**Floating wind-measurement buoy: product brief**

**Who needs it and why**
- Our offshore survey team measures the wind at future wind-farm sites. A fixed met mast at sea takes too long to build and stays in one place.
- We need a moored buoy that carries a wind lidar and can be towed or shipped from site to site.
- Our own buoy workshop builds and services it: 20 a year.

**What it measures**
- Wind at heights from 10 to 300 m, with one full scan a second.
- Waves, current, air temperature, humidity and pressure. Data go ashore by satellite.

**Size and mass**
- At most 3.2 m wide, for road transport.
- Draught at most 2.5 m, for our quay.
- At most 2,000 kg without its mooring.

**At sea**
- Single-point mooring on a 25 mm shackle pin. The line pulls down with up to 22 kN, the weight of the anchor. The deck edge must stay above still water under that pull.
- Gusts of 40 m/s, waves over the deck, air from -10 to +30 °C.
- Rights itself after a knockdown to 100 degrees.

**Power**
- 12 V, 90 W on average.
- 90 days without a visit, in winter too.

**Marking**
- IALA special mark: yellow, with a cross and a yellow light that flashes five times in 20 s.
- Light at least 3.5 m above the water.

**Handling and service**
- Lifted whole by a ship's crane at sea. Allow for twice its weight.
- The lidar comes off at the quay with the masts standing.

**The workshop**
- Marine fabrication in plastics and metal.
- Its moulding oven takes no piece longer than 2.2 m, and it has no casting or pressing tools.

---

**What the brief comes down to**

- Mooring: 22 kN is 2,240 kg of extra load on the hull.
- Energy: 90 W for 90 days is 194 kWh.
- Lifting: I plan for 1,700 kg. Doubled and shared by two eyes, that is 16.7 kN, so each eye is rated at 17 kN.
- Masts: I take 45 m/s and 1.5 g, estimated at 2.8 kN m where a mast leaves the deck.

**Design decisions**

1. **A discus hull, because the anchor must not drown it.** A spar of this mass with 2.3 m of draught has a waterplane of about 0.7 m², and 22 kN would sink it 3 m. A disc of 1,340 mm radius has 5.64 m² and sinks 2,240 / (1,025 x 5.64) = 0.39 m. The deck edge floats 0.411 m above the sea.

2. **Two floats, each welded from six mouldings.** A half hull is 2.7 m long and doesn't fit the oven. Each float is therefore two deck quarters, two belly quarters, a bottom and a collar. They are rotation-moulded in HDPE with 9.5 mm walls (6 mm in the collar), which suits 40 of each a year. The process asks for round edges, 2° of draft in the wells and 1° in the through-tubes. The mouldings hold size to only 1%, so their bore stands 8 mm off the canister on sponge strips. Eight jack feet take up 12 mm either way in height. All but the collars are foam-filled.

3. **An aluminium canister as the spine.** It is 700 mm in diameter, of 6 mm sheet, and holds batteries and electronics. The floats push up on its top flange and the keel hangs from its floor, so the mooring pull runs up the canister and only presses on the plastic. The lid has a 7 mm O-ring squeezed to 5.5 mm.

4. **Ballast on a lattice keel.** Four steel discs weigh about 306 kg, with their middle 1.97 m below the fender. A solid fin would catch the current. If the full 22 kN pulled sideways, it would bend the keel by 22 x 1.295 = 28.5 kN m at the canister. Across two legs 650 mm apart that is 44 kN each, or 62 MPa in a 60 x 4 tube of 316. A 12 mm top ring would be weaker: 22 kN a bolt, about 50 mm from the tube, over some 2,400 mm³ would be 460 MPa, past its yield. It would bear less than half of that sideways pull. The ring is therefore 20 mm thick, on 70 mm bolts: 460 x (12/20)² = 166 MPa. The canister's 15 mm floor is too weak for the same bolts: 22 kN, 42 mm from the shell, over 3,150 mm³ (a strip 84 mm wide) is 293 MPa, so it must be thicker. An acetal pad and glass-epoxy bushes part this steel from the aluminium. Two bronze bushes line the mooring eye: 22,000 / (25 x 34) = 26 MPa.

5. **Methanol fuel cells.** Lead-acid batteries for 194 kWh would weigh about 5 t. Four 45 W panels in half an hour of winter sun give 90 Wh, against 2,160 Wh a day. Four 45 W fuel cells with eight 28 L cartridges hold 224 L; at about 2 L a day that lasts 112 days. Each cell has its own well, hatch, snorkel and gooseneck. Its fan moves 30 m³/h, which 135 W warm by about 13 K. The panels help in summer, and 248 Ah of batteries carry the peaks.

6. **Two masts that stand on the canister's floor.** To stay outside the lidar's cone up to the lantern, a mast would have to stand 1.4 m out, with no hull under it. I put them at 620 mm, where they shade part of the beam. A flange on the deck with bolts 190 mm apart would pull on the 9.5 mm plastic with 15 kN. So each 120 x 6 tube passes down a trunk in the floats' seam to an ear of the floor, and a polyurethane bush steadies it at the deck. 2.8 kN m over 58,300 mm³ is 48 MPa at the bush; the cable holes 0.2 m above it raise the stress locally. The heel takes about 2.2 kN.

7. **A turning prism steers the beam.** Turning the whole telescope would need a rotary joint for fibre and power. A glass wedge for 30° would have an angle of about 52° and be over 80 mm thick. A 12° silicon wedge is 16 mm thick and bends the beam by 30.7°.

8. **Focus by moving the fibre's end.** With f = 280 mm, heights of 300 m and 10 m need the fibre at 280.2 and 286.9 mm. A 12 mm stroke covers that. An absolute scale reads 0.001 mm, which is 0.6 m of height at 200 m. Heat shifts it more: the aluminium tube grows 268 x 0.000023 = 0.006 mm a kelvin, and has a thermistor for correcting that.

**What each powered axis needs and has**

| Axis | Needs | Has |
|---|---|---|
| Scanner | about 0.01 N m to reach one turn a second in 1 s (0.9 kg estimated, at 45 mm), plus bearing drag | 0.5 N m, direct drive on two 61816 bearings |
| Focus | 5 N of spring and 0.6 N of weight | 40 N |
| Wiper | 3 N x 0.116 m x friction of 1 = 0.35 N m | 2 N m |

**Making 20 a year**

- Rotational moulding: floats and lidar pod.
- Laser or plasma, rolls and welding: canister, keel, brackets, shield and stand. No press tools.
- Sawn HDPE pipe with bought moulded bends: all air pipes.
- Turning and milling: lidar scanner and telescope, mostly in 6061.
- Bought: fuel cells, panels, batteries, fender extrusion, shackle, swivel, lantern, sensors, bearings, motors and optics.

**Leads and hoses**

- Leads cross the lid only by sealed plugs, with slack below so that the lid can be raised.
- Battery gas leaves by hoses and a breather of its own.
- Mast cables run inside the tubes. One harness, the fibre and the washer hose reach the optical head, each with a service loop.

**Order of assembly**

1. Weld the canister, and fit its jacks and sponge strips.
2. Foam and weld the floats, close them round the canister, then fit fender, lifting eyes and ties.
3. Fill the battery rack on the bench, lower it over four rods and close the lid.
4. Fit fuel cells, cartridges and hatches.
5. Lower the masts, screw their heels from below, then slide on brackets and pipes, and screw on the topmasts with their sensors and lantern.
6. Slide the finished lidar in between the masts and bolt it to the lid.
7. Add keel, profiler and mooring at the quay.

To open the canister, the lidar comes off first: 12 of the lid's 18 bolts also hold its stand.

**Check against the brief**

- Wind from 10 to 300 m: the focus range is met; accuracy is to be tested. Masts and snorkel heads cut into the beam in two sectors of about 50° each. The encoder lets the processor drop them; what error the missing 100° leave has to be worked out before release.
- One scan a second: met, 360°/s.
- Waves, current, weather, satellite data: met with bought instruments.
- 20 a year, oven limit: met; the longest moulding is about 1.95 m.
- Width: met, 2.82 m with the profiler's lead over the fender.
- Towing: not shown. The model has no towing eye yet; its place and strength have to be worked out.
- Draught: met, 2.23 m to the swivel's eye.
- Mass: 1,700 kg estimated; to be weighed.
- 25 mm pin: met. 22 kN along the keel: met by calculation, as with the keel's own weight it is 3.3 kN a bolt and 44 MPa in the canister's floor, against 65 beside a weld in 5052; a full pull that leans from the keel's axis may bend the canister's floor; how far it may lean has to be worked out, and is to be tested. Deck edge dry under 22 kN: by calculation it stays about 21 mm clear in still water, but some 120 kg of extra mass would use that up, and so would 1° of heel: 1,305 x sin 1° = 23 mm. So it isn't shown yet: mass and trim have to be worked out, and the deck edge raised if they need more; to be tested.
- 40 m/s gusts: met by calculation for the lower masts, with 48 MPa, or 3 x 48 = 144 beside a hole, against 240 in 6061-T6; their fatigue in the waves still has to be worked out; topmasts and pipes are to be tested. The third cross is weak at its foot: about 70 N of wind and swing, 135 mm out, put 10 N m into the near cross's 3 mm plate. That is some 100 MPa beside a weld, about the yield there. The near cross must be 6 mm thick, which gives 100 x (3/6)² = 25 MPa.
- Waves over the deck: to be tested. Float balls shut the snorkels, but the goosenecks open 55 mm over the deck and have no valve. How much water a wave or a capsize sends through them has to be worked out, and valves added if it reaches the wells.
- -10 to +30 °C: slotted hatch holes and sliding pipe guides allow for growth; to be tested.
- Righting from 100°: estimated to hold to 120°; to be tested. A long capsize could let water in by the goosenecks.
- 12 V, 90 W, 90 days: met at 2 L a day, with 112 days; the use in winter cold is to be tested. If one cell fails, its fuel is stranded and 84 days remain.
- IALA marking: colour, flashes and height of the light are met. The lens is 4.1 m above the water, but the anemometer hides part of it from one direction, so the lantern's post must be 30 mm longer. The cross is met: one flat plate can't be read edge-on or from behind its mast, so each mast carries one on its outer side, and a third stands square to the near one on a welded tongue, above the goosenecks and outside the lidar's beam. From every bearing one of the three is turned at most 60° away and clear of masts and pipes, but for the tip of an arm. Between about 15° and 60° off the near cross's face the third one overlaps it in outline; whether they still read as crosses is to be tested. The buoy's name is to be painted on the lidar's shield, where it hides no cross; six screws hold the shield, so it can stay with its buoy if the lidar is changed.
- Lift at twice its weight: 33 MPa in the lug, 100 MPa in the eye's plate, 101 MPa in the tie rods and 127 MPa in the tie plate; to be proof-loaded. It needs a 2.6 m spreader, which keeps the slings clear of pipes and masts. Square to the line of the eyes a 12 mm lug would be weak: 17 kN at 10° off plumb would put about 220 MPa in its foot, past its yield. Tag lines must stop the buoy from swinging that way, but a line can slip, so the lug is 20 mm thick: even at 20°, for which the sleeves under it are sized, it bears 17,000 x sin 20° x 95 / 4,000 = 138 MPa of bending and 13 of pull, 151 MPa in all. The plate and rods under it still have to be worked out for the same swing.
- Lidar off with the masts standing: met by calculation, and to be tested. With the lid's plugs drawn it lifts 100 mm and slides out. Cable glands on the masts' inner faces would leave it only about 7 mm, and an 8 mm lead can't turn in that gap, so the glands sit round towards the sides of the masts. The guard's rail, 530 mm from the middle, passes the masts' bands by 620 - 65 - 530 = 25 mm and the glands by about 40 mm. The leads that come out of them have to be tied back to the snorkels, out of its way.

**Open points**

The model that follows doesn't have these yet:

- Eyes' plates and rods sized for a lift that swings by 20°: no release before they are worked out.
- A canister floor sized for a mooring pull from the side: no release before it is worked out.
- A near cross of 6 mm plate, to carry the third one: this holds up only the cutting of the crosses.
- A lantern post 30 mm longer, to lift the lens over the anemometer.
- A towing eye: no tow before its place and strength are worked out.

design.py (build123d, millimetres) builds the pieces and their assembly, and ends with product, the parts list, where each made piece names the folder of its shop programs. Part 1 of 6:

FILE: design.py
"""Moored wind-lidar buoy: a discus hull on a lattice keel, two masts, four fuel-cell wells and a conical-scan lidar."""
import functools
import math

from build123d import *
from build123d import SkipClean


# A name in _H is a height above the middle of the fender. The masts stand on the y axis, on the seam of the two floats.

# ---------------------------------------------------------------- threads and stock
PITCH = {2: 0.4, 3: 0.5, 4: 0.7, 5: 0.8, 6: 1, 8: 1.25, 10: 1.5, 12: 1.75, 16: 2, 20: 2.5}
TAP_DRILL = {2: 1.6, 3: 2.5, 4: 3.3, 5: 4.2, 6: 5, 8: 6.8, 10: 8.5, 12: 10.2, 16: 14}
CLEAR = {2: 2.4, 3: 3.4, 4: 4.5, 5: 5.5, 6: 6.6, 8: 9, 10: 11, 12: 13, 16: 18, 20: 22}
CAP_HEAD = {2: (3.8, 1.5), 3: (5.5, 2.5), 4: (7, 3), 5: (8.5, 4), 6: (10, 5), 8: (13, 6), 10: (16, 8)}  # across, key
BUTTON_HEAD = {4: (7.6, 2.2, 2.5), 5: (9.5, 2.75, 3), 6: (10.5, 3.3, 4), 8: (14, 4.4, 5)}  # across, high, key
HEXAGON = {5: (8, 3.5, 4.7), 6: (10, 4, 5.2), 8: (13, 5.3, 6.8), 10: (16, 6.4, 8.4), 12: (18, 7.5, 10.8), 16: (24, 10, 14.8), 20: (30, 12.5, 18)}  # flats, head, nut
LOCK_NUT = {8: 9.2, 12: 14.4, 16: 19.6, 20: 24}  # high, over the nylon ring. Screws in tapped holes and inserts are set with locking compound
WASHER = {4: (4.3, 9, 0.8), 8: (8.4, 16, 1.6), 10: (10.5, 20, 2), 12: (13, 24, 2.5), 16: (17, 30, 3), "wide": (8.4, 24, 2), "seal": (3.6, 7.5, 1),
          "head seal": (6.7, 11, 1), "wave": (8.4, 16, 0.5)}
GLAND_THREAD, GLAND_PITCH, GLAND_HIGH = 16, 1.5, 25
GASKET_T, GASKET_GAP = 6, 4  # closed-cell sponge as cut, and squeezed by a third down to the heads of the rivet nuts
RUBBER_BITE = 0.6  # a push-in rubber part is this much larger than its hole, on the radius


def sin(degrees):
    return math.sin(math.radians(degrees))


def cos(degrees):
    return math.cos(math.radians(degrees))


def tan(degrees):
    return math.tan(math.radians(degrees))


def polar(radius, angle):
    return radius * cos(angle), radius * sin(angle)


def around(count, radius, start=0):
    return [polar(radius, start + 360 * k / count) for k in range(count)]


def corners(x, y):
    return [(x, y), (-x, y), (-x, -y), (x, -y)]


# ---------------------------------------------------------------- hull
# Each float is welded up from six mouldings that fit the oven, with the level seam behind the fender
FLOAT_WALL, SEAM_R, SEAM_GAP, EDGE_R, BLEND_R, POOL = 9.5, 14, 1, 20, 40, 1
HULL_R, BORE_R, NECK_R = 1340, 358, 425
# The mouldings hold their sizes to 1%: their bore stands 8 off the canister, and sponge strips centre them on it
BORE_LINER, BORE_LINER_HS = (100, 12), (250, -560)
DECK_H, NECK_H, COLLAR_TOP_H = 50, 460, 570
RIM, DECK_EDGE = (1374, 120), (1305, 185)
DECK_SLOPE = math.degrees(math.atan2(NECK_H - DECK_EDGE[1], DECK_EDGE[0] - NECK_R))
BILGE_H, BELLY_H, BELLY_FLAT_R = -270, -400, 1130  # under water
BOTTOM_R, BOTTOM_KNEE_H, BOTTOM_H, BOTTOM_FLAT_R = 960, -470, -640, 750  # under water
COLLAR_WALL, COLLAR_EDGE = 6, 12
BOSS, BOSS_H = 230, 495
MAST_Y, EYE_Y, TIE_PITCH = 620, 1040, 65
TRUNK = 140  # each mast passes down the seam with 10 of room all round
EYE_TIES = [(TIE_PITCH, EYE_Y), (-TIE_PITCH, EYE_Y)]
# Two sleeves, welded under each lifting eye, pin the floats together and take its side pull: 90 MPa with 17 kN at 20 degrees off plumb
# They end short of the hull's underside and slide on the tie plate's spigots, so the rods draw the plate up to whatever height the hull has
SLEEVE, SLEEVE_SHORT, TIE_SPIGOT, TIE_SPIGOT_L = (45, 5), 20, (32, 4), 100
TIE_PAD_T, TIE_PAD_GAP = 20, 13  # the sponge pad as cut, and squeezed; it follows the hull's 3 of shrinkage in the cold
TIE_HOLE, TIE_WAIST, TIE_DRAFT = 47, 45, 1  # a tube's waist, where it guides a sleeve, and how far in it lies
FILL_HOLE, PLUG_L = 40, 10  # the foam goes in and the air comes out by these holes; then a plug is welded flush into each
BELLY_FILL_ANGLES, BELLY_FILL_H = (62, 78), -170
DECK_FILL_AT, BOTTOM_FILL_AT = (250, 1070), (250, 820)
FOAM_INSET, FOAM_DENSITY = FLOAT_WALL + 1.7, 35e-6  # it shrinks off the wall as it cures; grams a cubic millimetre
FENDER_R, FENDER_CROWN, FENDER_WALL, FENDER_DENSITY = 60, 20, 12, 1.25e-3  # a hollow D extrusion, 120 x 60
# Steel strips lie in the extrusion's bore. Their screws are tightened on sleeves, so that they squeeze the rubber's back by 1, and go in by holes in the crown
FENDER_STRIP, STRIP_R, STRIP_ARC, FENDER_SLEEVE, FENDER_HOLE = (40, 4), HULL_R + FENDER_WALL - 1, 36, (16, 3), 16
STRIP_ANGLES, STRIP_BOLTS = (-25, 25), (-13, 13)  # two short strips to a length, each on one moulding, so that the hull can shrink and grow between them
FENDER_BOLTS = [strip + bolt for strip in STRIP_ANGLES for bolt in STRIP_BOLTS]
INSERT_D, INSERT_L, INSERT_HEAD, INSERT_BULB, INSERT_THREAD = 13, 32, (22, 1.5), (21, 3), (13, 29)  # the last: where the thread begins and ends
COAMING_INSERT = (12, 24)  # threaded outside too, and screwed into the solid slab
TIE_PLATE_T, EYE_PLATE, EYE_PLATE_T, EYE_TIE_PLATE = 8, (190, 70), 20, (230, 110)
LIFT_LUG = (60, 95, 27, 28, 20)  # foot, height of the eye, its outer radius, its hole, thickness; a 2.6 m spreader keeps the slings clear of pipes and masts


def deck_h(radius):
    return NECK_H - (radius - NECK_R) * tan(DECK_SLOPE)


# ---------------------------------------------------------------- wells and hatches
WELL_ANGLE = 38
WELL_ANGLES = (-WELL_ANGLE, WELL_ANGLE, 180 - WELL_ANGLE, 180 + WELL_ANGLE)
WELL_AT, WELL, WELL_R, WELL_FLOOR_H, WELL_DRAFT = 907, (590, 610), 30, -200, 2  # at the floor; under the hatches
HATCH, HATCH_R, HATCH_SEAT_H, HATCH_SLOPE, HATCH_T = (720, 730), 20, 283, 16, 5
COAMING_T, COAMING_OPEN, COAMING_GLAND = 60, 630, (25, 36)
HATCH_SCREWS = [*corners(340, 345), (344, 0), (-344, 0), (0, 349), (0, -349)]
HATCH_SLOT = 15  # each points at the hatch's middle: the coaming grows 2.3 more than the hatch in 30 K, and slides under the washers
HATCH_SEAL, HATCH_GROOVE = (11, 8), (10, 5.5)  # how far the sponge cord lies from the opening, and its diameter; its groove squeezes it by 31%
HATCH_CASES = {"Solar regulator": ((70, 45, 22), (-255, 215), 90)}
BLIND_NUT = (6.4, 1.4, 9, 11)  # shank and barrel of a closed clinch nut, across and long
PANEL, PANEL_AT, PANEL_CELLS = (480, 600, 4), 50, (4, 9)
PANEL_SCREWS = [(PANEL_AT + x, y) for x, y in corners(PANEL[0] / 2 - 10, PANEL[1] / 2 - 10)]
FUEL_CELL, FUEL_CELL_AT, FUEL_CELL_FEET, FUEL_PORT_X = (188, 433, 278), -185, corners(60, 250), -107
CARTRIDGE, CARTRIDGE_AT, CARTRIDGE_SHOULDER = (370, 285, 395), (106, 158), 345  # 28 litres
CARTRIDGE_CAP, CARTRIDGE_GRIP = (-125, 60), (95, 130, 28)  # place and diameter of its cap; place and size of its handle
YOKE_T, YOKE_W, NEST_PLAY = 6, 70, 0.5
# The yoke is tightened on two spacers, which stand on the inserts' heads; it presses each cartridge down through a sponge pad
HOLD_RODS, HOLD_SPACER, YOKE_PAD, YOKE_PAD_X, YOKE_GAP = [(70, 0), (-70, 0)], (12, 1.5), (100, 60, 12), -35, 8
YOKE_Z = CARTRIDGE_SHOULDER + YOKE_GAP
CELL_CHOCK, MIDDLE_CHOCK = (10, 40, 200), (30, 40, 100)  # wide, high, long: welded to the floor, they nest the cartridges against the well's walls
BILGE_PUMP, PUMP_OUTLET = (90, 50, 55), (25, 12)  # it lies on the fuel cell's foot, and starts at 20 of water, 60 under the louvres
WELL_INSERTS = [*[(FUEL_CELL_AT + x, y) for x, y in FUEL_CELL_FEET], *[(CARTRIDGE_AT[0] + x, y) for x, y in HOLD_RODS]]
# Cooling: a fan on each fuel cell draws 30 m3/h down a snorkel, through well and cell, and out by a gooseneck; the cell's 135 W warm that air by 13 K at most
# Each air way through the deck is two straight PE pipes: a duct that is pushed in from the well, and a stub from above that is spin-welded into it.
# Both are welded to the skin before the deck is foamed
DUCT, DUCT_BACK, SHORT_DUCT, LONG_DUCT, STUB_FOOT = (90, 5), 55, 170, 212, 16  # a duct's length behind its stub and before it; the stub's end over its axis
DUCT_BORE = DUCT[0] - 2 * DUCT[1]
STUB_HIGH, COUPLING, COUPLING_GRIP = 65, (85, 90), 35  # a rubber coupling with two clips joins each stub to its pipe, across a gap that lets the hull move
INTAKE_H, EXHAUST_H = 260, 140  # where they enter the well
FAN_HOSE, FAN_HOSE_L, SEAL_FLANGE, WELL_SEAL, SEAL_BITE = (67, 5), 275, (88, 4), 18, 1.3  # a straight hose from the fan, and its seal in the duct's mouth
WELL_FAN, FAN_FLANGE, FAN_SCREWS, FAN_SLOT = (90, 105), (118, 4), around(2, 51), 24  # it turns in its slots to face its duct
FAN_INLET, FAN_SPIGOT, FAN_HOSE_GRIP = 70, 80, 25
BOND = 0.05  # the foam's line round inserts and ducts
DRAIN_D, DRAIN_H, BILGE_DRAIN_H = 12, -90, -125  # the fuel cell's water and the bilge pump's run overboard under the fender, 136 and 101 above the sea


def well_flare(h):
    """How far a well's walls have leaned out at a height."""
    return (h - WELL_FLOOR_H) * tan(WELL_DRAFT)


def drain_grip(h):
    return (HULL_R - WELL_AT - WELL[0] / 2 - well_flare(h)) * cos(WELL_DRAFT)


DRAIN_GRIP = drain_grip(DRAIN_H)


# ---------------------------------------------------------------- canister, inside the hull and 220 out below it
CAN_R, CAN_WALL, CAN_FLOOR_H, CAN_FLOOR_T = 350, 6, -860, 15
FLANGE_R, FLANGE_T, RING_PLAY, SHELF_RING_T = 425, 15, 0.3, 12
CAN_BASE_H, CAN_TOP_H = CAN_FLOOR_H + CAN_FLOOR_T, COLLAR_TOP_H + FLANGE_T
LID_H, LID_T = CAN_TOP_H, 12
LID_SEAL, LID_GROOVE = (730, 7), (9.5, 5.5)  # the O-ring is squeezed by 21% and fills its groove to 74%
LID_TOP_H = LID_H + LID_T
LID_HOLES = around(18, 395)
LID_BOLTS, STAND_BOLTS = LID_HOLES[::3], [p for k, p in enumerate(LID_HOLES) if k % 3]
SOCKET_R, SUN_ANGLE, SOCKET_TAIL, SOCKET_NECK, PLUG_TOP = 280, 18, 20, (5, 14), 50  # every lead crosses the lid by a sealed plug and socket
LID_SOCKETS = {**{f"{name} {k + 1}": polar(SOCKET_R, a + turn) for name, turn in (("well", 0), ("sun", SUN_ANGLE)) for k, a in enumerate(WELL_ANGLES)},
               **{name: polar(SOCKET_R, a) for name, a in (("near mast", -105), ("far mast", 75), ("profiler", -8), ("lidar power", 6), ("lidar data", 20))}}
COAX_SOCKETS = {name: polar(SOCKET_R, a) for name, a in (("near aerial", -75), ("modem", 105), ("transponder", 90))}
ISOLATOR_AT, LID_HUB = (-290, 0), 25  # isolator and breathers have an M25 x 1.5 thread
# All the batteries' gas goes overboard through sealed hoses, a manifold and a breather of its own; two more breathers air the canister from floor to lid
BREATHERS, BREATHER_BORE, BREATHER_TAIL = {"battery": (-170, -50), "outlet": (-170, 50), "inlet": (80, 0)}, 18, 30
MANIFOLD, MANIFOLD_NIPPLES = (28, 14, 16, 12), corners(4.5, 4.5)  # across, its grip on the tail, its chamber, its nipples' length
# Rubber feet on jack screws press the floats up against the top flange: they take up 12 either way in the mouldings' height, and its change with the cold
FLOAT_RING_H, JACKS, JACK_PAD, JACK_SQUEEZE, JACK_STUD = -702, around(8, 398, 22.5), (50, 30), 5, (3, 62)  # the stud's plate and thread
RACK_RODS, RACK_BOSS, RACK_THREAD, RACK_HOLE = corners(170, 215), (35, 40), 22, 16  # the welded rack is filled on the bench and lowered over four rods
BATTERY, BATTERY_AT, BATTERY_POLE, BATTERY_VENT, BATTERY_PLAY = (230, 138, 210), corners(124, 78), 88, 198, 2
BATTERY_FRAME, FRAME_R, CLAMP_RODS, CLAMP_SPACER = (524, 384, 12), 40, corners(BATTERY_AT[0][0], 168), (16, 3)
BATTERY_PAD, BATTERY_PAD_GAP, POLE_WINDOW = (100, 100, 12), 8, (50, 266)  # the clamp stops on its spacers, and squeezes the sponge by a third
POLE_HIGH, TERMINAL_FUSE = 14, (2, 34, 22)  # the fuse's strap: thick, long; its cube
SHELF_R, SHELF_T, RACK_SPACER = 325, 6, (25, 3, 530)
SHELF_WAYS, SHELF_WAY_D = [(-90, -265), (0, 265), (0, -275), (90, -265)], 40  # battery leads, sensor leads, gas hoses, air hose
TRAY_H = CAN_BASE_H + RACK_BOSS[1]
BATTERY_H = TRAY_H + SHELF_T
CLAMP_PLATE_H = BATTERY_H + BATTERY[2] + BATTERY_PAD_GAP
CLAMP_SPACER_L = CLAMP_PLATE_H - BATTERY_H - BATTERY_FRAME[2]
SENSOR_SHELF_H = BATTERY_H + RACK_SPACER[2]
TOP_SHELF_H = SENSOR_SHELF_H + SHELF_T + RACK_SPACER[2]
FOOT_T, FOOT_OUT = 3, 12  # the flanges of the bought cases, and how far their screws stand out
# case: size, place, turn
SENSOR_CASES = {"Wave sensor": ((200, 160, 110), (0, 0), 0), "Compass": ((90, 50, 35), (0, 180), 0)}
TOP_CASES = {"Logger": ((220, 140, 80), (0, 120), 0), "Modem": ((140, 80, 45), (-235, 60), 90), "Transponder": ((140, 80, 45), (235, 60), 90)}
BOARD_T, PILLAR, PILLAR_AF, PLUG_UP = 1.6, 10, 5.5, 6
POWER_BOARD, POWER_BOARD_AT = (240, 130), (0, -110)
POWER_BOARD_HOLES = [*corners(114, 59), *corners(38, 59)]
POWER_PLUGS = {"charge": (0, -52), "battery": (12, 52), "well 1": (61, -52), "well 2": (91, -52), "well 3": (-91, -52), "well 4": (-61, -52),
               "modem": (-91, 52), "lidar": (-61, 52), "logger": (-16, 52), "lantern": (61, 52), "transponder": (91, 52)}

# ---------------------------------------------------------------- keel and mooring, under water
KEEL_BOLTS, KEEL_PAD_T, KEEL_TOP_T, KEEL_RING_T = around(4, 392, 36) + around(4, 392, 54), 3, 20, 12  # a pair of bolts at each leg
KEEL_TOP_H, KEEL_TOP_BORE = CAN_FLOOR_H - KEEL_PAD_T - KEEL_TOP_T, 560
KEEL_BUSH, KEEL_BUSH_HOLE = (34, 3, 14), 22  # flange, its thickness, and length of the bush that insulates a bolt from the floor
KEEL_MID_H, KEEL_MID = -1410, (640, 420)
KEEL_FOOT_H, KEEL_FOOT_D, KEEL_FOOT_T, MOORING_PLATE_T = -1870, 390, 12, 20
KEEL_TUBE, BRACE_TUBE = (60, 4), (40, 4)
UPPER_LEG = ((*polar(262, 45), KEEL_MID_H + KEEL_RING_T), (*polar(325, 45), KEEL_TOP_H))
LOWER_LEG = ((*polar(95, 45), KEEL_FOOT_H + KEEL_FOOT_T), (*polar(262, 45), KEEL_MID_H))
KEEL_BRACE = ((*polar(265, 22), KEEL_MID_H + KEEL_RING_T), (*polar(320, -26), KEEL_TOP_H))
BALLAST_D, BALLAST_T, BALLASTS, BALLAST_RODS = 500, 50, 4, around(4, 160)
MOORING_PLATE_H = KEEL_FOOT_H - BALLASTS * BALLAST_T - MOORING_PLATE_T
MOORING_LUG, LUG_DROP, LUG_R, LUG_BORE, BUSH_FLANGE = (160, 30), 65, 42, 35, (50, 2.5)
SHACKLE_PIN, SHACKLE_BAR, SHACKLE_JAW, SHACKLE_EYE, SHACKLE_INSIDE = 25, 22, 36, 52, 96  # 7/8 inch dee shackle, 6.5 t
PITCH_H = MOORING_PLATE_H - LUG_DROP
ROLL_H = PITCH_H - SHACKLE_INSIDE + SHACKLE_PIN / 2
SWIVEL_JAW, SWIVEL_CHEEK, SWIVEL_THROAT, SWIVEL_BARREL, SWIVEL_SHANK, SWIVEL_RING = 30, 18, 52, (70, 56), 28, 38
YAW_H = ROLL_H - SWIVEL_THROAT - SWIVEL_BARREL[1]
SWIVEL_NECK, PITCH_SWING, ROLL_SWING = 22, (-78, 78), 75
FENDER_Z = SWIVEL_NECK + 2 * SWIVEL_RING + SHACKLE_BAR / 2 - YAW_H  # the swivel's eye reaches down to z = 0
ANODE, ANODE_AT, ANODE_HOLES, ANODE_WEB = (60, 160, 35), 265, 50, 20
CAN_ANODE_AT = 392  # the canister, insulated from the keel, has anodes of its own
PROFILER_X, PROFILER_TOP_H, PROFILER_L, PROFILER_SCREWS = 490, -820, 660, [(300, 18), (300, -18)]
PROFILER_FLANGE, PROFILER_LOCK = (120, 10), (-35, -38)  # it hangs by its flange on the upper arm, and a screw through that keeps its heading

# ---------------------------------------------------------------- masts, pipes and marks
MAST_TUBE, TOP_TUBE, MAST_JOINT_H = (120, 6), (60, 3), 2800
MAST_CAP_T, MAST_SPIGOT, MAST_WAY, JOINT_SCREWS, JOINT_THREAD = 22, 10, 40, around(6, 50), 15
# A mast stands on an ear of the canister's floor, is screwed to it from below, and drains through it; at the deck a bush steadies it in its boss.
EAR_W, MAST_BASE_H = 190, CAN_BASE_H + MAST_CAP_T
MAST_BUSH = (143, 100, 188, 8)  # its seat, across and long; its flange, across and thick
MAST_CONE, MAST_SOCKET = (12, 86, 68, 80), 60  # flange, foot, top, height; depth of the socket
TOP_TUBE_H = MAST_JOINT_H + MAST_CONE[3] - MAST_SOCKET
MAST_GLAND_H, MAST_GLAND_ANGLES, TOP_WAY_D, TWIN_WAY = 705, (150, 30), 20, (4, 2.5)  # the last: the holes of a two-hole gland, and how far each is off its middle
SPIDER_T, LANTERN_PLATE_T, STUD, TRACKER_STUD = 8, 10, 16, 10
BIG_RING, BIG_RING_H, SMALL_RING, SMALL_RING_H = (415, 35, 3), 3525, (202, 25, 3), 3540  # centre radius, tube, wall
ARM_ANGLES, SPOKE_W = (-30, 90, 210), 40
STRUT_TUBE, STRUT_FOOT_H, STRUT_REACH = (55, 3), 3285, 275
RING_HUB, RING_HUB_H, HUB_TAPER = (80, 110), 3265, 15  # across and long; its lower end tapers to the topmast
RING_PAD, RING_PAD_T, PAD_SEATS = ((215, 55), (400, 165)), 12, [(355, 0), (305, 85)]  # a fan: its inner and outer corner, from the mast's axis; its two seats
FAR_TOP_H, NEAR_TOP_H, FAR_WAY_H, NEAR_WAY_H = 3770, 3590, 3440, 3480
ANEMOMETER_SCREW_H = FAR_TOP_H - 15
RING_SEATS = {"Satellite aerial": (2, 0), "Air probe": (2, 1), "Pressure inlet": (1, 0), "Whip aerial": (0, 1)}  # the arm, and the seat on its pad
FAR_AERIAL_R, AERIAL_BRACKET_W = 110, 90
NEAR_AERIAL_X, LANTERN_X, LANTERN_POST, POST_THREAD = -80, 60, (20, 190), 20
JUNCTION_BOX, BOOT = (60, 70, 42), (28, 105)
PIPE, PIPE_BEND, KNEE, FITTING, FITTING_SOCKET = (75, 4.5), 80, 45, 80, (88, 30)  # straight pipes, socket-welded into moulded bends
SNORKEL_X, SNORKEL_H, VENT_HEAD_H, VENT_SOCKET, VENT_HEAD = 165, 1460, 2445, 70, (114, 120, 180)
GOOSENECK_TOP_H, PIPE_LIFT, TAIL_LIFT = 1920, STUB_HIGH + COUPLING[1] - 2 * COUPLING_GRIP, 55  # a pipe's foot, and a gooseneck's open end, over the deck
OUTER_GOOSENECK, INNER_GOOSENECK = (300, -840, 1415, -305), (-160, -715, 1310, 195)  # riser x and y, height of the upper knee, x of the open end
CLAMP_T, CLAMP_GAP, CLAMP_EAR, CLAMP_SCREW, CLAMP_OUT, CLAMP_THREAD, ARM_BAR = 12, 1, 15, 13, 22, 16, 30
CLAMP_BITE = 0.06  # a clamp's seat is this much under its tube; the gap at the ears takes up the rest
# Each bracket is welded to a band, which slides down the mast and is held by four screws in the mast's wall
BAND, BAND_W, BAND_SCREW_ANGLES = (130, 4.5), 60, (45, 135, 225, 315)
BAND_HS = STAY_H, RISER_ARM_H, MARK_H, SNORKEL_ARM_H = 632, 1615, 2255, 2355  # their lower edges
ARM_HUB, ARM_RING, STAY_BAR = 85, 12, 48  # an arm's radius round its band, and its width round a pipe ring; the width of the stay's bars
# A pipe is fast only in its coupling at the deck. It grows 16 in 40 K, so it slides in its rings and blocks
PIPE_RING, PIPE_RING_L, GUIDE_BLOCK, BLOCK_R, BLOCK_SCREWS = (90, 6), 50, (100, 100, 60), 10, [(36, 36), (-36, -36)]
GUIDE_BORE = PIPE_RING[0] - 2 * PIPE_RING[1]
PAD_Y, PAD_W, PAD_SCREW = 100, 70, 20
CROSS, CROSS_FIN, MARK_T = (350, 54, 37), (135, 40, 6), 3  # length and width of a bar, its lean; reach and width of the third cross's tongue, its thickness
REFLECTOR = (100, 690)

# ---------------------------------------------------------------- lidar
LEG_TUBE, LEG_L, LEG_FOOT, BASE_R, BASE_T = (30, 5), 115, (40, 8), 485, 12
LEG_ANGLES, LEG_AT, LEG_SPAN = range(30, 360, 60), LID_HOLES[0][0] * cos(10), LID_HOLES[0][0] * sin(10)  # each foot spans two of the lid's bolts, outside the shield
BASE_H = LID_TOP_H + LEG_FOOT[1] + LEG_L
BASE_TOP_H = BASE_H + BASE_T
# The guard is welded to the stand's feet: two rails, with four posts and two hoops that are let into them
RAIL, LOWER_RAIL_H, UPPER_RAIL_H = (514, 32, 3), LID_TOP_H + LEG_FOOT[1] / 2, 780  # centre radius, tube, wall
GUARD_TUBE, POST_ANGLES, HOOP_ANGLE, HOOP_TOP_H, HOOP_BEND = (22, 3), (45, 135, 225, 315), 13, 890, 90
LOBES = (0, 120, 240)
SHIELD_SECTION = [(165, -368), (385, -222), (455, 0), (385, 222), (165, 368)]
SHIELD_T, SHIELD_BEND, SHIELD_LEAN, SHIELD_HIGH, SHIELD_NOTCH, SHIELD_FOOT_T = 2, 3, 4, 745, (30, 200, 490), 6
SHIELD_SCREWS = [polar(458, lobe + a) for lobe in LOBES for a in (-45, 45)]
SCUPPERS, SCUPPER_D = [polar(r, lobe + a) for lobe in LOBES for r, a in ((385, 0), (350, 60))], 50  # they drain the room between shield and pod
POD_LOBE, POD_R, POD_HIGH, POD_TAPER, POD_WALL, POD_EDGE = 60, 265, 955, 5.5, 6, 20
POD_H = BASE_TOP_H + GASKET_GAP
POD_MOUTH, POD_THROAT = 240, 145  # radii of the openings below and above
POD_SCREWS, HEAD_SCREWS = around(9, 262), around(6, 165, 30)
RIVET_NUT, RIVET_NUT_THREAD = (9, 13, 26), (11, 23)  # closed, M6: body, head, length; where its thread begins and ends
COVER, COVER_UP, COVER_SCREWS, COVER_PORT = (220, 96, 2), 740, corners(95, 36), 25  # it hides the washer's filler
HEAD_H, HEAD_T, HEAD_R = POD_H + POD_HIGH + GASKET_GAP, 15, 155
WINDOW, WINDOW_BED, WINDOW_BORE, JET_AT = (160, 5), 1.5, 140, (120, 60)
WIPER_X, WIPER_PARK, WIPER_REACH, WIPER_ARM_T, WIPER_HUB, BLADE_HIGH, BLADE_SCREWS = -118, -47, 200, 8, 22, 6, (108, 124)
BLADE_PRESS = 0.5  # the glass bends the lip back by this much
# A leaf spring holds the blade by its middle; it is bent 5 degrees further than it sits, which is 6 at the blade and presses with 3 N
LEAF, LEAF_ENDS, LEAF_SCREWS, LEAF_KNEE, LEAF_SLOPE, LEAF_BEND, LEAF_FREE = (12, 0.8), (9, 130), (15, 25), 45, 10, 4, 5
# Inside the pod
POD_CASES = {"Laser": ((190, 60, 150), (-165, 0), 90), "Processor": ((190, 80, 220), (-75, 0), 90), "Washer tank": ((120, 80, 200), (65, -140), 0), "Fan": ((80, 25, 80), (65, 150), 0),
             "Desiccant": ((80, 50, 200), (-85, 160), 0)}
CASE_THREAD, PILLAR_THREAD, BLIND_RUNOUT = 8.3, 7, 1.6  # blind, so that the base plate stays tight; the drill goes so many pitches further
BASE_GLANDS = {"lidar power": (160, -70), "lidar data": (160, 70)}
# The pod breathes through a membrane, and the desiccant takes up 100 g of water: the 2 g that are shut in, and 0.15 g a day. A leak from the tank leaves by the drain
POD_DRAIN_AT, POD_BREATHER_AT, POD_VENT = (185, -125), (185, 125), (10, 14)  # the last: their thread's length, and their head's height
BASE_PORTS = [*BASE_GLANDS.values(), POD_DRAIN_AT, POD_BREATHER_AT]
DRIVE_BOARD, DRIVE_BOARD_AT, DRIVE_BOARD_HOLES = (100, 150), (55, 0), [*corners(45, 70), (45, 0), (-45, 0)]
DRIVE_PLUGS = {"supply": (40, -52), "scanner": (40, -20), "encoder": (40, 20), "fan": (40, 52), "pump": (10, -66), "laser": (-20, -66), "sensor": (-20, 66),
               "wiper": (-40, -45), "link": (-40, -20), "focus": (-40, 25), "home": (-40, 52), "scale": (10, 66), "interlock": (28, -66)}
WIPER_MOTOR, WIPER_SHAFT, WIPER_SCREWS, WIPER_SEAL = (37, 70), 6, around(4, 15.5, 45), (16, 5)
HEAD_CASES, HEAD_PLUG = {"Head socket": ((44, 30, 30), (0, 120), 0)}, (40, 26, 50)  # one plug for all the head's leads, joined while the head hangs over the pod
SCAN_FLANGE, SCAN_D, SCAN_L, SCAN_SCREWS = (196, 8), 140, 78, around(6, 90, 30)
BEARING = (80, 100, 10)  # 61816
BEARING_TOP, RETAINER, RETAINER_SCREWS = -14, (94, 123, 4), around(4, 56, 45)
BEARING_FOOT = BEARING_TOP - 2 * BEARING[2]
MOTOR, MOTOR_TOP = (120, 90, 20), -42
MOTOR_FOOT = MOTOR_TOP - MOTOR[2]
SPINDLE_BORE, SPINDLE_HEAD, SPINDLE_SCREWS, END_RING, ENCODER = 58, 84, around(4, 36.5, 45), (96, 5), (82, 2)
PRISM, PRISM_SEAT, SILICON_INDEX = (66, 2, 12), 13, 3.48  # across, thin edge, wedge angle; depth of its seat's middle
# Its seat leans to the least deviation: both faces bend the beam alike, 30.7 degrees in all, so the focus stays one point and neither face mirrors into the fibre
PRISM_TILT = math.degrees(math.asin(SILICON_INDEX * sin(PRISM[2] / 2)))
READ_HEAD, READ_HEAD_X, READ_HEAD_SCREWS, SCAN_WAY = (16, 36, 8), 47, 12, (-70, 10)
CELL_T, CELL_SCREWS, LENS, SPIGOT_L = 8, around(4, 65, 45), (64, 6), 14
LENS_FOCUS, GLASS_INDEX, LENS_CONIC, LENS_CROWN = 280, 1.5, -0.58, 8.7  # aspheric: all zones focus within 0.02
# The fibre's end travels from 278 to 290 under the lens: 280.2 focuses 300 m up, 286.9 focuses 10 m up
TELESCOPE, TELESCOPE_SEAT, TELESCOPE_L, FOCUS_CAP_T, FOCUS_WAY = (80, 3), 75, 268, 6, 24
FOCUS_TOP = -SCAN_L - CELL_T - TELESCOPE_L - FOCUS_CAP_T
GUIDE_D, GUIDE_Y, FOCUS_STROKE, CARRIAGE_T, FOCUS_PLATE_T = 8, 22, 12, 20, 3
GUIDE_L, GUIDE_SPIGOT, GUIDE_SLOT = CARRIAGE_T + FOCUS_STROKE, (6, 2.5), (10, 8.05)  # one rod guides; the other, in a slot, only keeps the carriage from turning
ACTUATOR_X, ACTUATOR, ACTUATOR_SCREWS, HOME_X, FERRULE_D = 26, (20, 40), corners(8, 8), -14, 8
ACTUATOR_PILOT, HOME_PITCH, HOME_NUT = (15, 1.5), 0.5, 2.5  # NEMA 8 pilot; the switch's M5 x 0.5 thread, and its thin nut
# An absolute scale reads the carriage to 0.001, which is 0.6 m of height at 200 m; the home switch only guards the end of the travel
SCALE, SCALE_Y, SCALE_SCREWS, SCALE_HEAD, SCALE_HEAD_AT, SCALE_HEAD_SCREWS = (1.5, 9, 20), 14, (2.2, 17), (10, 12, 14), (-16.5, 15.5), [(0, 3.5), (0, -3.5)]
# A spring keeps the carriage on one flank of the lead screw and on one side of its rods, with 2 to 5 N
FOCUS_SPRING, SPRING_X, SPRING_POCKET, SPRING_SEATS = (5.5, 0.5, 18, 38), 17, 6, (15, 2)  # across, wire, coils, free length; its pockets' depths in carriage and cap
SPRING_L = sum(SPRING_SEATS) + FOCUS_STROKE / 2
CARRIAGE_W, FERRULE_FLANGE, FERRULE_TAIL, FERRULE_PITCH, FERRULE_NUT = 18, (12, 2), (6, 10), 0.75, 4  # a nut and a wave washer draw the fibre's holder down on its flange


def case_holes(size):
    """Where the screws of a bought case stand, about its middle."""
    reach = size[0] / 2 + FOOT_OUT
    return corners(reach, size[1] / 2 - 12) if size[1] > 100 else [(reach, 0), (-reach, 0)]


def case_screws(cases):
    return [(x + u * cos(turn) - v * sin(turn), y + u * sin(turn) + v * cos(turn)) for size, (x, y), turn in cases.values() for u, v in case_holes(size)]


def shifted(points, by):
    return [(x + by[0], y + by[1]) for x, y in points]


HATCH_NUTS = PANEL_SCREWS + case_screws(HATCH_CASES)
TOP_SHELF_PILLARS, BASE_PILLARS = shifted(POWER_BOARD_HOLES, POWER_BOARD_AT), shifted(DRIVE_BOARD_HOLES, DRIVE_BOARD_AT)

# ================================================================ features that many pieces share
UP, DOWN = (Align.CENTER, Align.CENTER, Align.MIN), (Align.CENTER, Align.CENTER, Align.MAX)


def facing(point, way):
    """A place whose z axis points that way."""
    return Plane(origin=point, z_dir=way).location


def disc(d, z0, z1, at=(0, 0), mode=Mode.ADD):
    with Locations((*at, min(z0, z1))):
        Cylinder(d / 2, abs(z1 - z0), align=UP, mode=mode)


def bores(places, d, depth):
    """Holes that go down from each place."""
    with Locations(*places):
        Cylinder(d / 2, depth, align=DOWN, mode=Mode.SUBTRACT)


def tapped(places, size, depth, runout=3):
    """Blind threads, drilled some pitches deeper."""
    bores(places, size, depth)
    bores(places, TAP_DRILL[size], depth + runout * PITCH[size])


def pierce(points, d):
    with Locations(*points):
        Circle(d / 2, mode=Mode.SUBTRACT)


def level(points, z, way=1):
    return [Pos(x, y, z) * Rot(0 if way > 0 else 180, 0, 0) for x, y in points]


def radial(radius, z, angles):
    return [facing((*polar(radius, a), z), (*polar(1, a), 0)) for a in angles]


def outline(points, inset=0, plane=Plane.XZ):
    """A section through (r, z) points. A third number rounds that corner, or chamfers it if negative."""
    with BuildSketch(plane) as section:
        Polygon(*[p[:2] for p in points], align=None)
        for r, z, size in [p for p in points if len(p) > 2]:
            corner = section.vertices().sort_by_distance((r, z, 0))[0]
            fillet(corner, size) if size > 0 else chamfer(corner, -size)
        if inset:
            offset(amount=-inset)
    return section.sketch


def bar(start, end, width):
    """A round-ended bar between two points of a sketch."""
    run = Vector(end) - Vector(start)
    with Locations(Vector(start) + run / 2):
        SlotCenterToCenter(run.length, width, rotation=math.degrees(math.atan2(run.Y, run.X)))


def tube(size, length, start=0, end=0):
    """A sawn tube along z; start and end are its mitres."""
    d, wall = size
    with BuildPart() as part:
        with BuildSketch(Plane.XY.offset(-d)):
            Circle(d / 2)
            Circle(d / 2 - wall, mode=Mode.SUBTRACT)
        extrude(amount=length + 2 * d)
        split(bisect_by=Plane(origin=(0, 0, 0), z_dir=(-sin(start), 0, cos(start))))
        split(bisect_by=Plane(origin=(0, 0, length), z_dir=(-sin(end), 0, cos(end))), keep=Keep.BOTTOM)
    return part.part


def raking(ends):
    """Length, lean from upright and bearing of a tube between two points."""
    run = Vector(ends[1]) - Vector(ends[0])
    return run.length, math.degrees(math.acos(run.Z / run.length)), math.degrees(math.atan2(run.Y, run.X))


def raked(ends):
    _, lean, bearing = raking(ends)
    return Pos(ends[0]) * Rot(0, 0, bearing) * Rot(0, lean, 0)


def hoop(radius, d, wall):
    with BuildPart() as part:
        Torus(radius, d / 2)
        Torus(radius, d / 2 - wall, mode=Mode.SUBTRACT)
    return part.part


def ring_plate(outer, inner, thickness, *holes):
    with BuildPart() as part:
        with BuildSketch():
            Circle(outer / 2)
            if inner:
                Circle(inner / 2, mode=Mode.SUBTRACT)
            for points, d in holes:
                pierce(points, d)
        extrude(amount=thickness)
    return part.part


def turned(points):
    with BuildPart() as part:
        revolve(outline(points))
    return part.part


# ================================================================ hull
def well_frame(angle, h=0):
    return Rot(0, 0, angle) * Pos(WELL_AT, 0, h)


def hatch_frame(angle):
    return well_frame(angle, HATCH_SEAT_H) * Rot(0, HATCH_SLOPE, 0)


def cut_edges(part):
    """The rims that a cut has just left: its new edges that aren't upright."""
    return [e for e in part.edges(Select.NEW) if abs((e % 0.5).Z) < 0.9]


def seam_edges(part, *planes):
    return [e for plane in planes for face in part.faces().filter_by(GeomType.PLANE) if abs(plane.to_local_coords(face.center()).Z) < 0.01 for e in face.outer_wire().edges()]


def pooled(inset):
    """The radius of a seam's edge; inside, the melt pools in it."""
    return SEAM_R - inset + (POOL if inset else 0)


def tie_tubes(part, ties, inset):
    """Tubes moulded right through, for the tie sleeves: they taper both ways from a waist, and have flared mouths."""
    reach = 600
    for (x, y), waist_h, d in ties:
        waist, mouth = d / 2 + inset, d / 2 + inset + reach * tan(TIE_DRAFT)
        section = outline([(0, -reach), (mouth, -reach), (waist, 0), (mouth, reach), (0, reach)], 0, Plane(Pos(x, y, waist_h) * Rot(0, 0, 100) * Plane.XZ.location))
        revolve(section, Axis((x, y, 0), (0, 0, 1)), mode=Mode.SUBTRACT)
        fillet([e for e in cut_edges(part) if abs(e.center().Z - waist_h) > 0.01], pooled(inset))


def trunks(part, ways, inset):
    """The masts' ways down the seam: each widens up or down from its narrow end, and has flared mouths."""
    reach = 600
    for y, narrow_h, way in ways:
        wall = [(TRUNK / 2 + inset + way * z * tan(TIE_DRAFT), z) for z in (-reach, reach)]
        section = outline([(0, -reach), *wall, (0, reach)], 0, Plane(Pos(0, y, narrow_h) * Rot(0, 0, 180) * Plane.XZ.location))
        revolve(section, Axis((0, y, 0), (0, 0, 1)), mode=Mode.SUBTRACT)
        fillet(cut_edges(part), EDGE_R - inset)


def quarter(part, inset):
    planes = Plane.YZ.offset(SEAM_GAP + inset), Plane(origin=(0, inset, 0), z_dir=(0, 1, 0))
    for plane in planes:
        split(bisect_by=plane)
    fillet(seam_edges(part, *planes), pooled(inset))


def well_outline(h, inset=0):
    out = well_flare(h) + inset
    with BuildSketch() as sketch:
        RectangleRounded(WELL[0] + 2 * out, WELL[1] + 2 * out, WELL_R + out)
    return sketch.sketch


def well_room(inset):
    with BuildPart() as room:
        extrude(well_frame(WELL_ANGLE, COLLAR_TOP_H) * Rot(180, 0, 0) * well_outline(COLLAR_TOP_H, inset), amount=COLLAR_TOP_H - WELL_FLOOR_H + inset, taper=WELL_DRAFT)
        fillet(room.edges().group_by(Axis.Z)[0], 10 + inset)
    return room.part


DECK_SECTION = [(BORE_R, DECK_H, EDGE_R), (HULL_R - 6, DECK_H, EDGE_R), (*RIM, BLEND_R), (*DECK_EDGE, BLEND_R), (NECK_R, NECK_H, BLEND_R), (BORE_R, NECK_H, EDGE_R)]
BELLY_SECTION = [(BORE_R, BELLY_H, EDGE_R), (BELLY_FLAT_R, BELLY_H, BLEND_R), (HULL_R, BILGE_H, BLEND_R), (HULL_R, DECK_H, EDGE_R), (BORE_R, DECK_H, EDGE_R)]
BOTTOM_SECTION = [(BORE_R, BOTTOM_H, EDGE_R), (BOTTOM_FLAT_R, BOTTOM_H, BLEND_R), (BOTTOM_R, BOTTOM_KNEE_H, BLEND_R), (BOTTOM_R, BELLY_H, EDGE_R), (BORE_R, BELLY_H, EDGE_R)]
BELLY_PARTING_H = BILGE_H + BLEND_R
# tie tubes: place, height of the waist, and its diameter
DECK_TUBES, BELLY_TUBES = [(EYE_TIES[0], deck_h(EYE_Y) - TIE_WAIST, TIE_HOLE)], [(EYE_TIES[0], BELLY_H + TIE_WAIST, TIE_HOLE)]
# trunks: y, height of the narrow end, and the way it widens
DECK_TRUNKS, BELLY_TRUNKS = [(MAST_Y, BOSS_H - EDGE_R, -1)], [(MAST_Y, BELLY_H + EDGE_R, 1)]
BOTTOM_TRUNKS = [(y, BOTTOM_H + EDGE_R, 1) for y in (MAST_Y, -MAST_Y)]


@functools.cache
def deck_body(side, inset=0):
    """A quarter of the deck, solid; with an inset, the room inside its wall. side: the sign of its y."""
    if side < 0:
        return mirror(deck_body(1, inset), Plane.XZ)
    seat = lambda r: (r, HATCH_SEAT_H - (r - WELL_AT) * tan(HATCH_SLOPE))
    ramp = WELL_AT - HATCH[0] / 2
    with BuildPart() as part:
        revolve(outline(DECK_SECTION, inset), revolution_arc=150)
        with BuildSketch(Plane.XY.offset(RIM[1])):  # the mast's boss
            with Locations((0, MAST_Y)):
                RectangleRounded(BOSS - 2 * inset, BOSS - 2 * inset, 50 - inset)
        extrude(amount=BOSS_H - RIM[1] - inset)
        fillet(part.edges(Select.NEW), 10 + inset)
        fillet(part.edges().group_by(Axis.Z)[-1], EDGE_R - inset)
        flat = outline([seat(ramp), seat(1500), (1500, 600), (ramp - 70, 600), (ramp - 70, NECK_H - 8)], -inset, Plane(Rot(0, 0, WELL_ANGLE) * Plane.XZ.location))
        extrude(flat, amount=HATCH[1] / 2 + 38 + inset, both=True, mode=Mode.SUBTRACT)  # the flat seat of the coaming
        add(well_room(inset), mode=Mode.SUBTRACT)
        fillet(cut_edges(part), pooled(inset))
        tie_tubes(part, DECK_TUBES, inset)
        trunks(part, DECK_TRUNKS, inset)
        quarter(part, inset)
    return part.part


@functools.cache
def belly_body(side, inset=0):
    if side < 0:
        return mirror(belly_body(1, inset), Plane.XZ)
    with BuildPart() as part:
        revolve(outline(BELLY_SECTION, inset), revolution_arc=150)
        add(well_room(inset), mode=Mode.SUBTRACT)
        fillet(cut_edges(part), pooled(inset))
        tie_tubes(part, BELLY_TUBES, inset)
        trunks(part, BELLY_TRUNKS, inset)
        quarter(part, inset)
    return part.part


@functools.cache
def bottom_body(inset=0):
    seam = Plane.YZ.offset(SEAM_GAP + inset)
    with BuildPart() as part:
        revolve(outline(BOTTOM_SECTION, inset, Plane(origin=(0, 0, 0), x_dir=(-1, 0, 0), z_dir=(0, 1, 0))))
        trunks(part, BOTTOM_TRUNKS, inset)
        split(bisect_by=seam)
        fillet(seam_edges(part, seam), pooled(inset))
    return part.part


@functools.cache
def collar_body(inset=0):
    seam = Plane.YZ.offset(SEAM_GAP + inset)
    section = [(r, h, COLLAR_EDGE) for r, h in ((BORE_R, NECK_H), (NECK_R, NECK_H), (NECK_R, COLLAR_TOP_H), (BORE_R, COLLAR_TOP_H))]
    with BuildPart() as part:
        revolve(outline(section, inset, Plane(origin=(0, 0, 0), x_dir=(-1, 0, 0), z_dir=(0, 1, 0))))
        split(bisect_by=seam)
        fillet(seam_edges(part, seam), 10 - inset)
    return part.part


def pipe_foot_h(x, y, lift=PIPE_LIFT):
    return round(deck_h(math.hypot(x, y)) + lift)


def in_well(side, x, y):
    """A point of the deck, seen from a well's middle."""
    return tuple((well_frame(side * WELL_ANGLE).inverse() * Pos(x, y)).position)[:2]


EXHAUST_X = in_well(-1, *OUTER_GOOSENECK[:2])[0]  # each fan stands abreast of an outer gooseneck
AIR_WAYS = {"Intake": ((SNORKEL_X, MAST_Y), INTAKE_H), "Outer": (OUTER_GOOSENECK[:2], EXHAUST_H), "Inner": (INNER_GOOSENECK[:2], EXHAUST_H)}
STUB_L = {kind: pipe_foot_h(*pipe, STUB_HIGH) - h - STUB_FOOT for kind, (pipe, h) in AIR_WAYS.items()}


def ducts(side):
    """The intake and the exhaust of a deck quarter: the kind of stub, the duct's reach, and the place where their axes cross, with z along the duct and x up."""
    corner = (WELL_R - WELL[0] / 2, side * (WELL[1] / 2 - WELL_R))
    ways = []
    for kind, reach, aim in (("Intake", SHORT_DUCT, corner), ("Outer", SHORT_DUCT, (EXHAUST_X, 0)) if side < 0 else ("Inner", LONG_DUCT, (EXHAUST_X, 0))):
        (x, y), h = AIR_WAYS[kind]
        cross = Vector(abs(x), side * abs(y), h)
        ways.append((kind, reach, Plane(origin=cross, x_dir=(0, 0, 1), z_dir=(well_frame(side * WELL_ANGLE, h) * Pos(*aim)).position - cross).location))
    return ways


def duct_mouths(side):
    return [cross * Pos(0, 0, reach) for _, reach, cross in ducts(side)]


def stub_tops(side):
    return [Pos(cross.position) * Pos(0, 0, STUB_FOOT + STUB_L[kind]) for kind, _, cross in ducts(side)]


def deck_fill(side):
    return facing((DECK_FILL_AT[0], side * DECK_FILL_AT[1], DECK_H), (0, 0, -1))


def deck_holes(side):
    """Place, diameter and depth of each hole in a deck quarter."""
    return [*[(top * Pos(0, 0, -COUPLING_GRIP), PIPE[0], 65) for top in stub_tops(side)], *[(mouth, DUCT[0], 70) for mouth in duct_mouths(side)], (deck_fill(side), FILL_HOLE, 20)]


def belly_inserts(side):
    rim = radial(HULL_R, 0, [side * (a % 90) for a in FENDER_BOLTS])
    return rim + [well_frame(side * WELL_ANGLE, WELL_FLOOR_H) * Pos(x, y) for x, y in WELL_INSERTS]


def drain_at(side, h):
    """Square to the well's wall, so that it falls outward."""
    return Rot(0, 0, side * WELL_ANGLE) * Pos(HULL_R, 0, h) * Rot(0, 90 + WELL_DRAFT, 0)


def belly_fills(side):
    return radial(HULL_R, BELLY_FILL_H, [side * a for a in BELLY_FILL_ANGLES])


def belly_holes(side):
    drain = [drain_at(side, h) * end for h in (DRAIN_H, BILGE_DRAIN_H) for end in (Pos(0, 0, 1), Pos(0, 0, -drain_grip(h)) * Rot(180, 0, 0))]  # through the side and the well's wall
    return [*[(place, INSERT_D, 20) for place in belly_inserts(side)], *[(place, DRAIN_D + NEST_PLAY, 20) for place in drain], *[(place, FILL_HOLE, 20) for place in belly_fills(side)]]


BOTTOM_FILL = Pos(*BOTTOM_FILL_AT, BELLY_H)
BOTTOM_HOLES = [(BOTTOM_FILL, FILL_HOLE, 20)]


def moulding(body, room, holes):
    with BuildPart() as part:
        add(body)
        add(room, mode=Mode.SUBTRACT)
        for place, d, depth in holes:
            bores([place], d, depth)
    return part.part


def make_deck_right():
    return moulding(deck_body(-1), deck_body(-1, FLOAT_WALL), deck_holes(-1))


def make_deck_left():
    return moulding(deck_body(1), deck_body(1, FLOAT_WALL), deck_holes(1))


def make_belly_right():
    return moulding(belly_body(-1), belly_body(-1, FLOAT_WALL), belly_holes(-1))


def make_belly_left():
    return moulding(belly_body(1), belly_body(1, FLOAT_WALL), belly_holes(1))


def make_float_bottom():
    return moulding(bottom_body(), bottom_body(FLOAT_WALL), BOTTOM_HOLES)


COLLAR_VENT = facing(((BORE_R + NECK_R) / 2, 0, NECK_H), (0, 0, -1))  # the mould's vent, drilled out for a plug
COLLAR_HOLES = [(COLLAR_VENT, FILL_HOLE, 15)]


def make_collar():
    return moulding(collar_body(), collar_body(COLLAR_WALL), COLLAR_HOLES)


def make_foam_plug():
    return ring_plate(FILL_HOLE, 0, PLUG_L)


DUCT_PORT = facing((DUCT[0] / 2, 0, DUCT_BACK), (1, 0, 0))


def duct(reach):
    with BuildPart() as part:
        add(tube(DUCT, DUCT_BACK + reach))
        bores([DUCT_PORT], PIPE[0], DUCT[0] / 2)
    return part.part


def make_short_duct():
    return duct(SHORT_DUCT)


def make_long_duct():
    return duct(LONG_DUCT)


def make_duct_plug():
    return ring_plate(DUCT_BORE, 0, PLUG_L)


def make_intake_stub():
    return tube(PIPE, STUB_L["Intake"])


def make_outer_stub():
    return tube(PIPE, STUB_L["Outer"])


def make_inner_stub():
    return tube(PIPE, STUB_L["Inner"])

@functools.cache
def make_deck_foam(side):
    with BuildPart() as part:
        add(deck_body(side, FOAM_INSET))
        for (kind, reach, _), mouth, top in zip(ducts(side), duct_mouths(side), stub_tops(side)):
            bores([mouth], DUCT[0] + BOND, reach + DUCT_BACK)
            bores([top], PIPE[0] + BOND, STUB_L[kind])
    return part.part


@functools.cache
def make_belly_foam(side):
    with BuildPart() as part:
        add(belly_body(side, FOAM_INSET))
        bores(belly_inserts(side), INSERT_D + BOND, INSERT_L)
        bores(belly_inserts(side), INSERT_BULB[0] + BOND, FLOAT_WALL + INSERT_BULB[1])
        bores([drain_at(side, h) for h in (DRAIN_H, BILGE_DRAIN_H)], DRAIN_D + NEST_PLAY, DRAIN_GRIP)
    return part.part


@functools.cache
def make_bottom_foam():
    with BuildPart() as part:
        add(bottom_body(FOAM_INSET))
    return part.part


def fender_section():
    with BuildSketch(Plane.XZ) as section:
        with Locations((HULL_R, 0)):
            RectangleRounded(2 * FENDER_R, 2 * FENDER_R, FENDER_R - FENDER_CROWN / 2)
        split(bisect_by=Plane.YZ.offset(HULL_R))
    return section.sketch


@functools.cache
def make_fender():
    """A quarter of the ring, as it lies on the hull."""
    with BuildPart() as part:
        revolve((fender_section() - offset(fender_section(), -FENDER_WALL)).rotate(Axis.Z, -45), revolution_arc=90)
        bores(radial(HULL_R + FENDER_R, 0, FENDER_BOLTS), FENDER_HOLE, FENDER_R + 5)
    return part.part


STRIP_HOLES = radial(STRIP_R + FENDER_STRIP[1], 0, STRIP_BOLTS)
FENDER_SLEEVE_L = STRIP_R - HULL_R - INSERT_HEAD[1]


def make_fender_strip():
    width, thick = FENDER_STRIP
    with BuildPart() as part:
        with BuildSketch(Plane.XZ.rotated((0, 0, -STRIP_ARC / 2))):
            with Locations((STRIP_R + thick / 2, 0)):
                Rectangle(thick, width)
        revolve(revolution_arc=STRIP_ARC)
        bores(STRIP_HOLES, CLEAR[8], thick + 1)
    return part.part


def make_fender_sleeve():
    return tube(FENDER_SLEEVE, FENDER_SLEEVE_L)


def tie_plate(size, radius, thickness, points, d):
    with BuildPart() as part:
        with BuildSketch():
            RectangleRounded(*size, radius)
            pierce(points, d)
        extrude(amount=thickness)
    return part.part


EYE_HOLES = [(x, 0) for x, _ in EYE_TIES]
EYE_PLATE_HOLES = [Pos(x, 0) * Rot(DECK_SLOPE, 0, 0) * Pos(0, 0, EYE_PLATE_T + 3) for x, _ in EYE_TIES]  # plumb, through the sloping plate
EYE_SLEEVE_L = deck_h(EYE_Y) - BELLY_H - SLEEVE_SHORT


def make_eye_tie_plate():
    return tie_plate(EYE_TIE_PLATE, 20, TIE_PLATE_T, EYE_HOLES, CLEAR[12])


def make_eye_pad():
    return tie_plate(EYE_TIE_PLATE, 20, TIE_PAD_T, EYE_HOLES, TIE_HOLE)


def make_tie_spigot():
    return tube(TIE_SPIGOT, TIE_SPIGOT_L)


def make_eye_sleeve():
    return tube(SLEEVE, EYE_SLEEVE_L, end=-DECK_SLOPE)


def eye_blank():
    with BuildPart() as part:
        with BuildSketch():
            RectangleRounded(*EYE_PLATE, 28)
        extrude(amount=EYE_PLATE_T)
    return part.part


def make_eye_plate():
    """The tie rods are screwed into it, inside the sleeves."""
    with BuildPart() as part:
        add(eye_blank())
        bores(EYE_PLATE_HOLES, 12, EYE_PLATE_T + 6)
    return part.part


def lug(foot, height, radius, hole, thickness, aside=0):
    """Its flanks run from a short upright toe to touch the round of the eye."""
    eye, toes = Vector(aside, height), [Vector(way * foot / 2, 15) for way in (1, -1)]
    touch = [eye + radius * (toe - eye).normalized().rotate(Axis.Z, way * math.degrees(math.acos(radius / (toe - eye).length))) for toe, way in zip(toes, (1, -1))]
    with BuildPart() as part:
        with BuildSketch():
            with BuildLine():
                Polyline(touch[1], toes[1], (-foot / 2, 0), (foot / 2, 0), toes[0], touch[0])
                ThreePointArc(touch[0], eye + Vector(0, radius), touch[1])
            make_face()
            pierce([eye], hole)
        extrude(amount=thickness)
    return part.part


def make_lifting_lug():
    """It leans against the deck's slope, so that its eye stands plumb over the rods."""
    return lug(*LIFT_LUG, aside=-round((EYE_PLATE_T + LIFT_LUG[1]) * tan(DECK_SLOPE)))


# ================================================================ wells
COAMING_GLAND_AT = facing((-HATCH[0] / 2, *COAMING_GLAND), (-1, 0, 0))
COAMING_THREAD = COAMING_INSERT[1] + 3
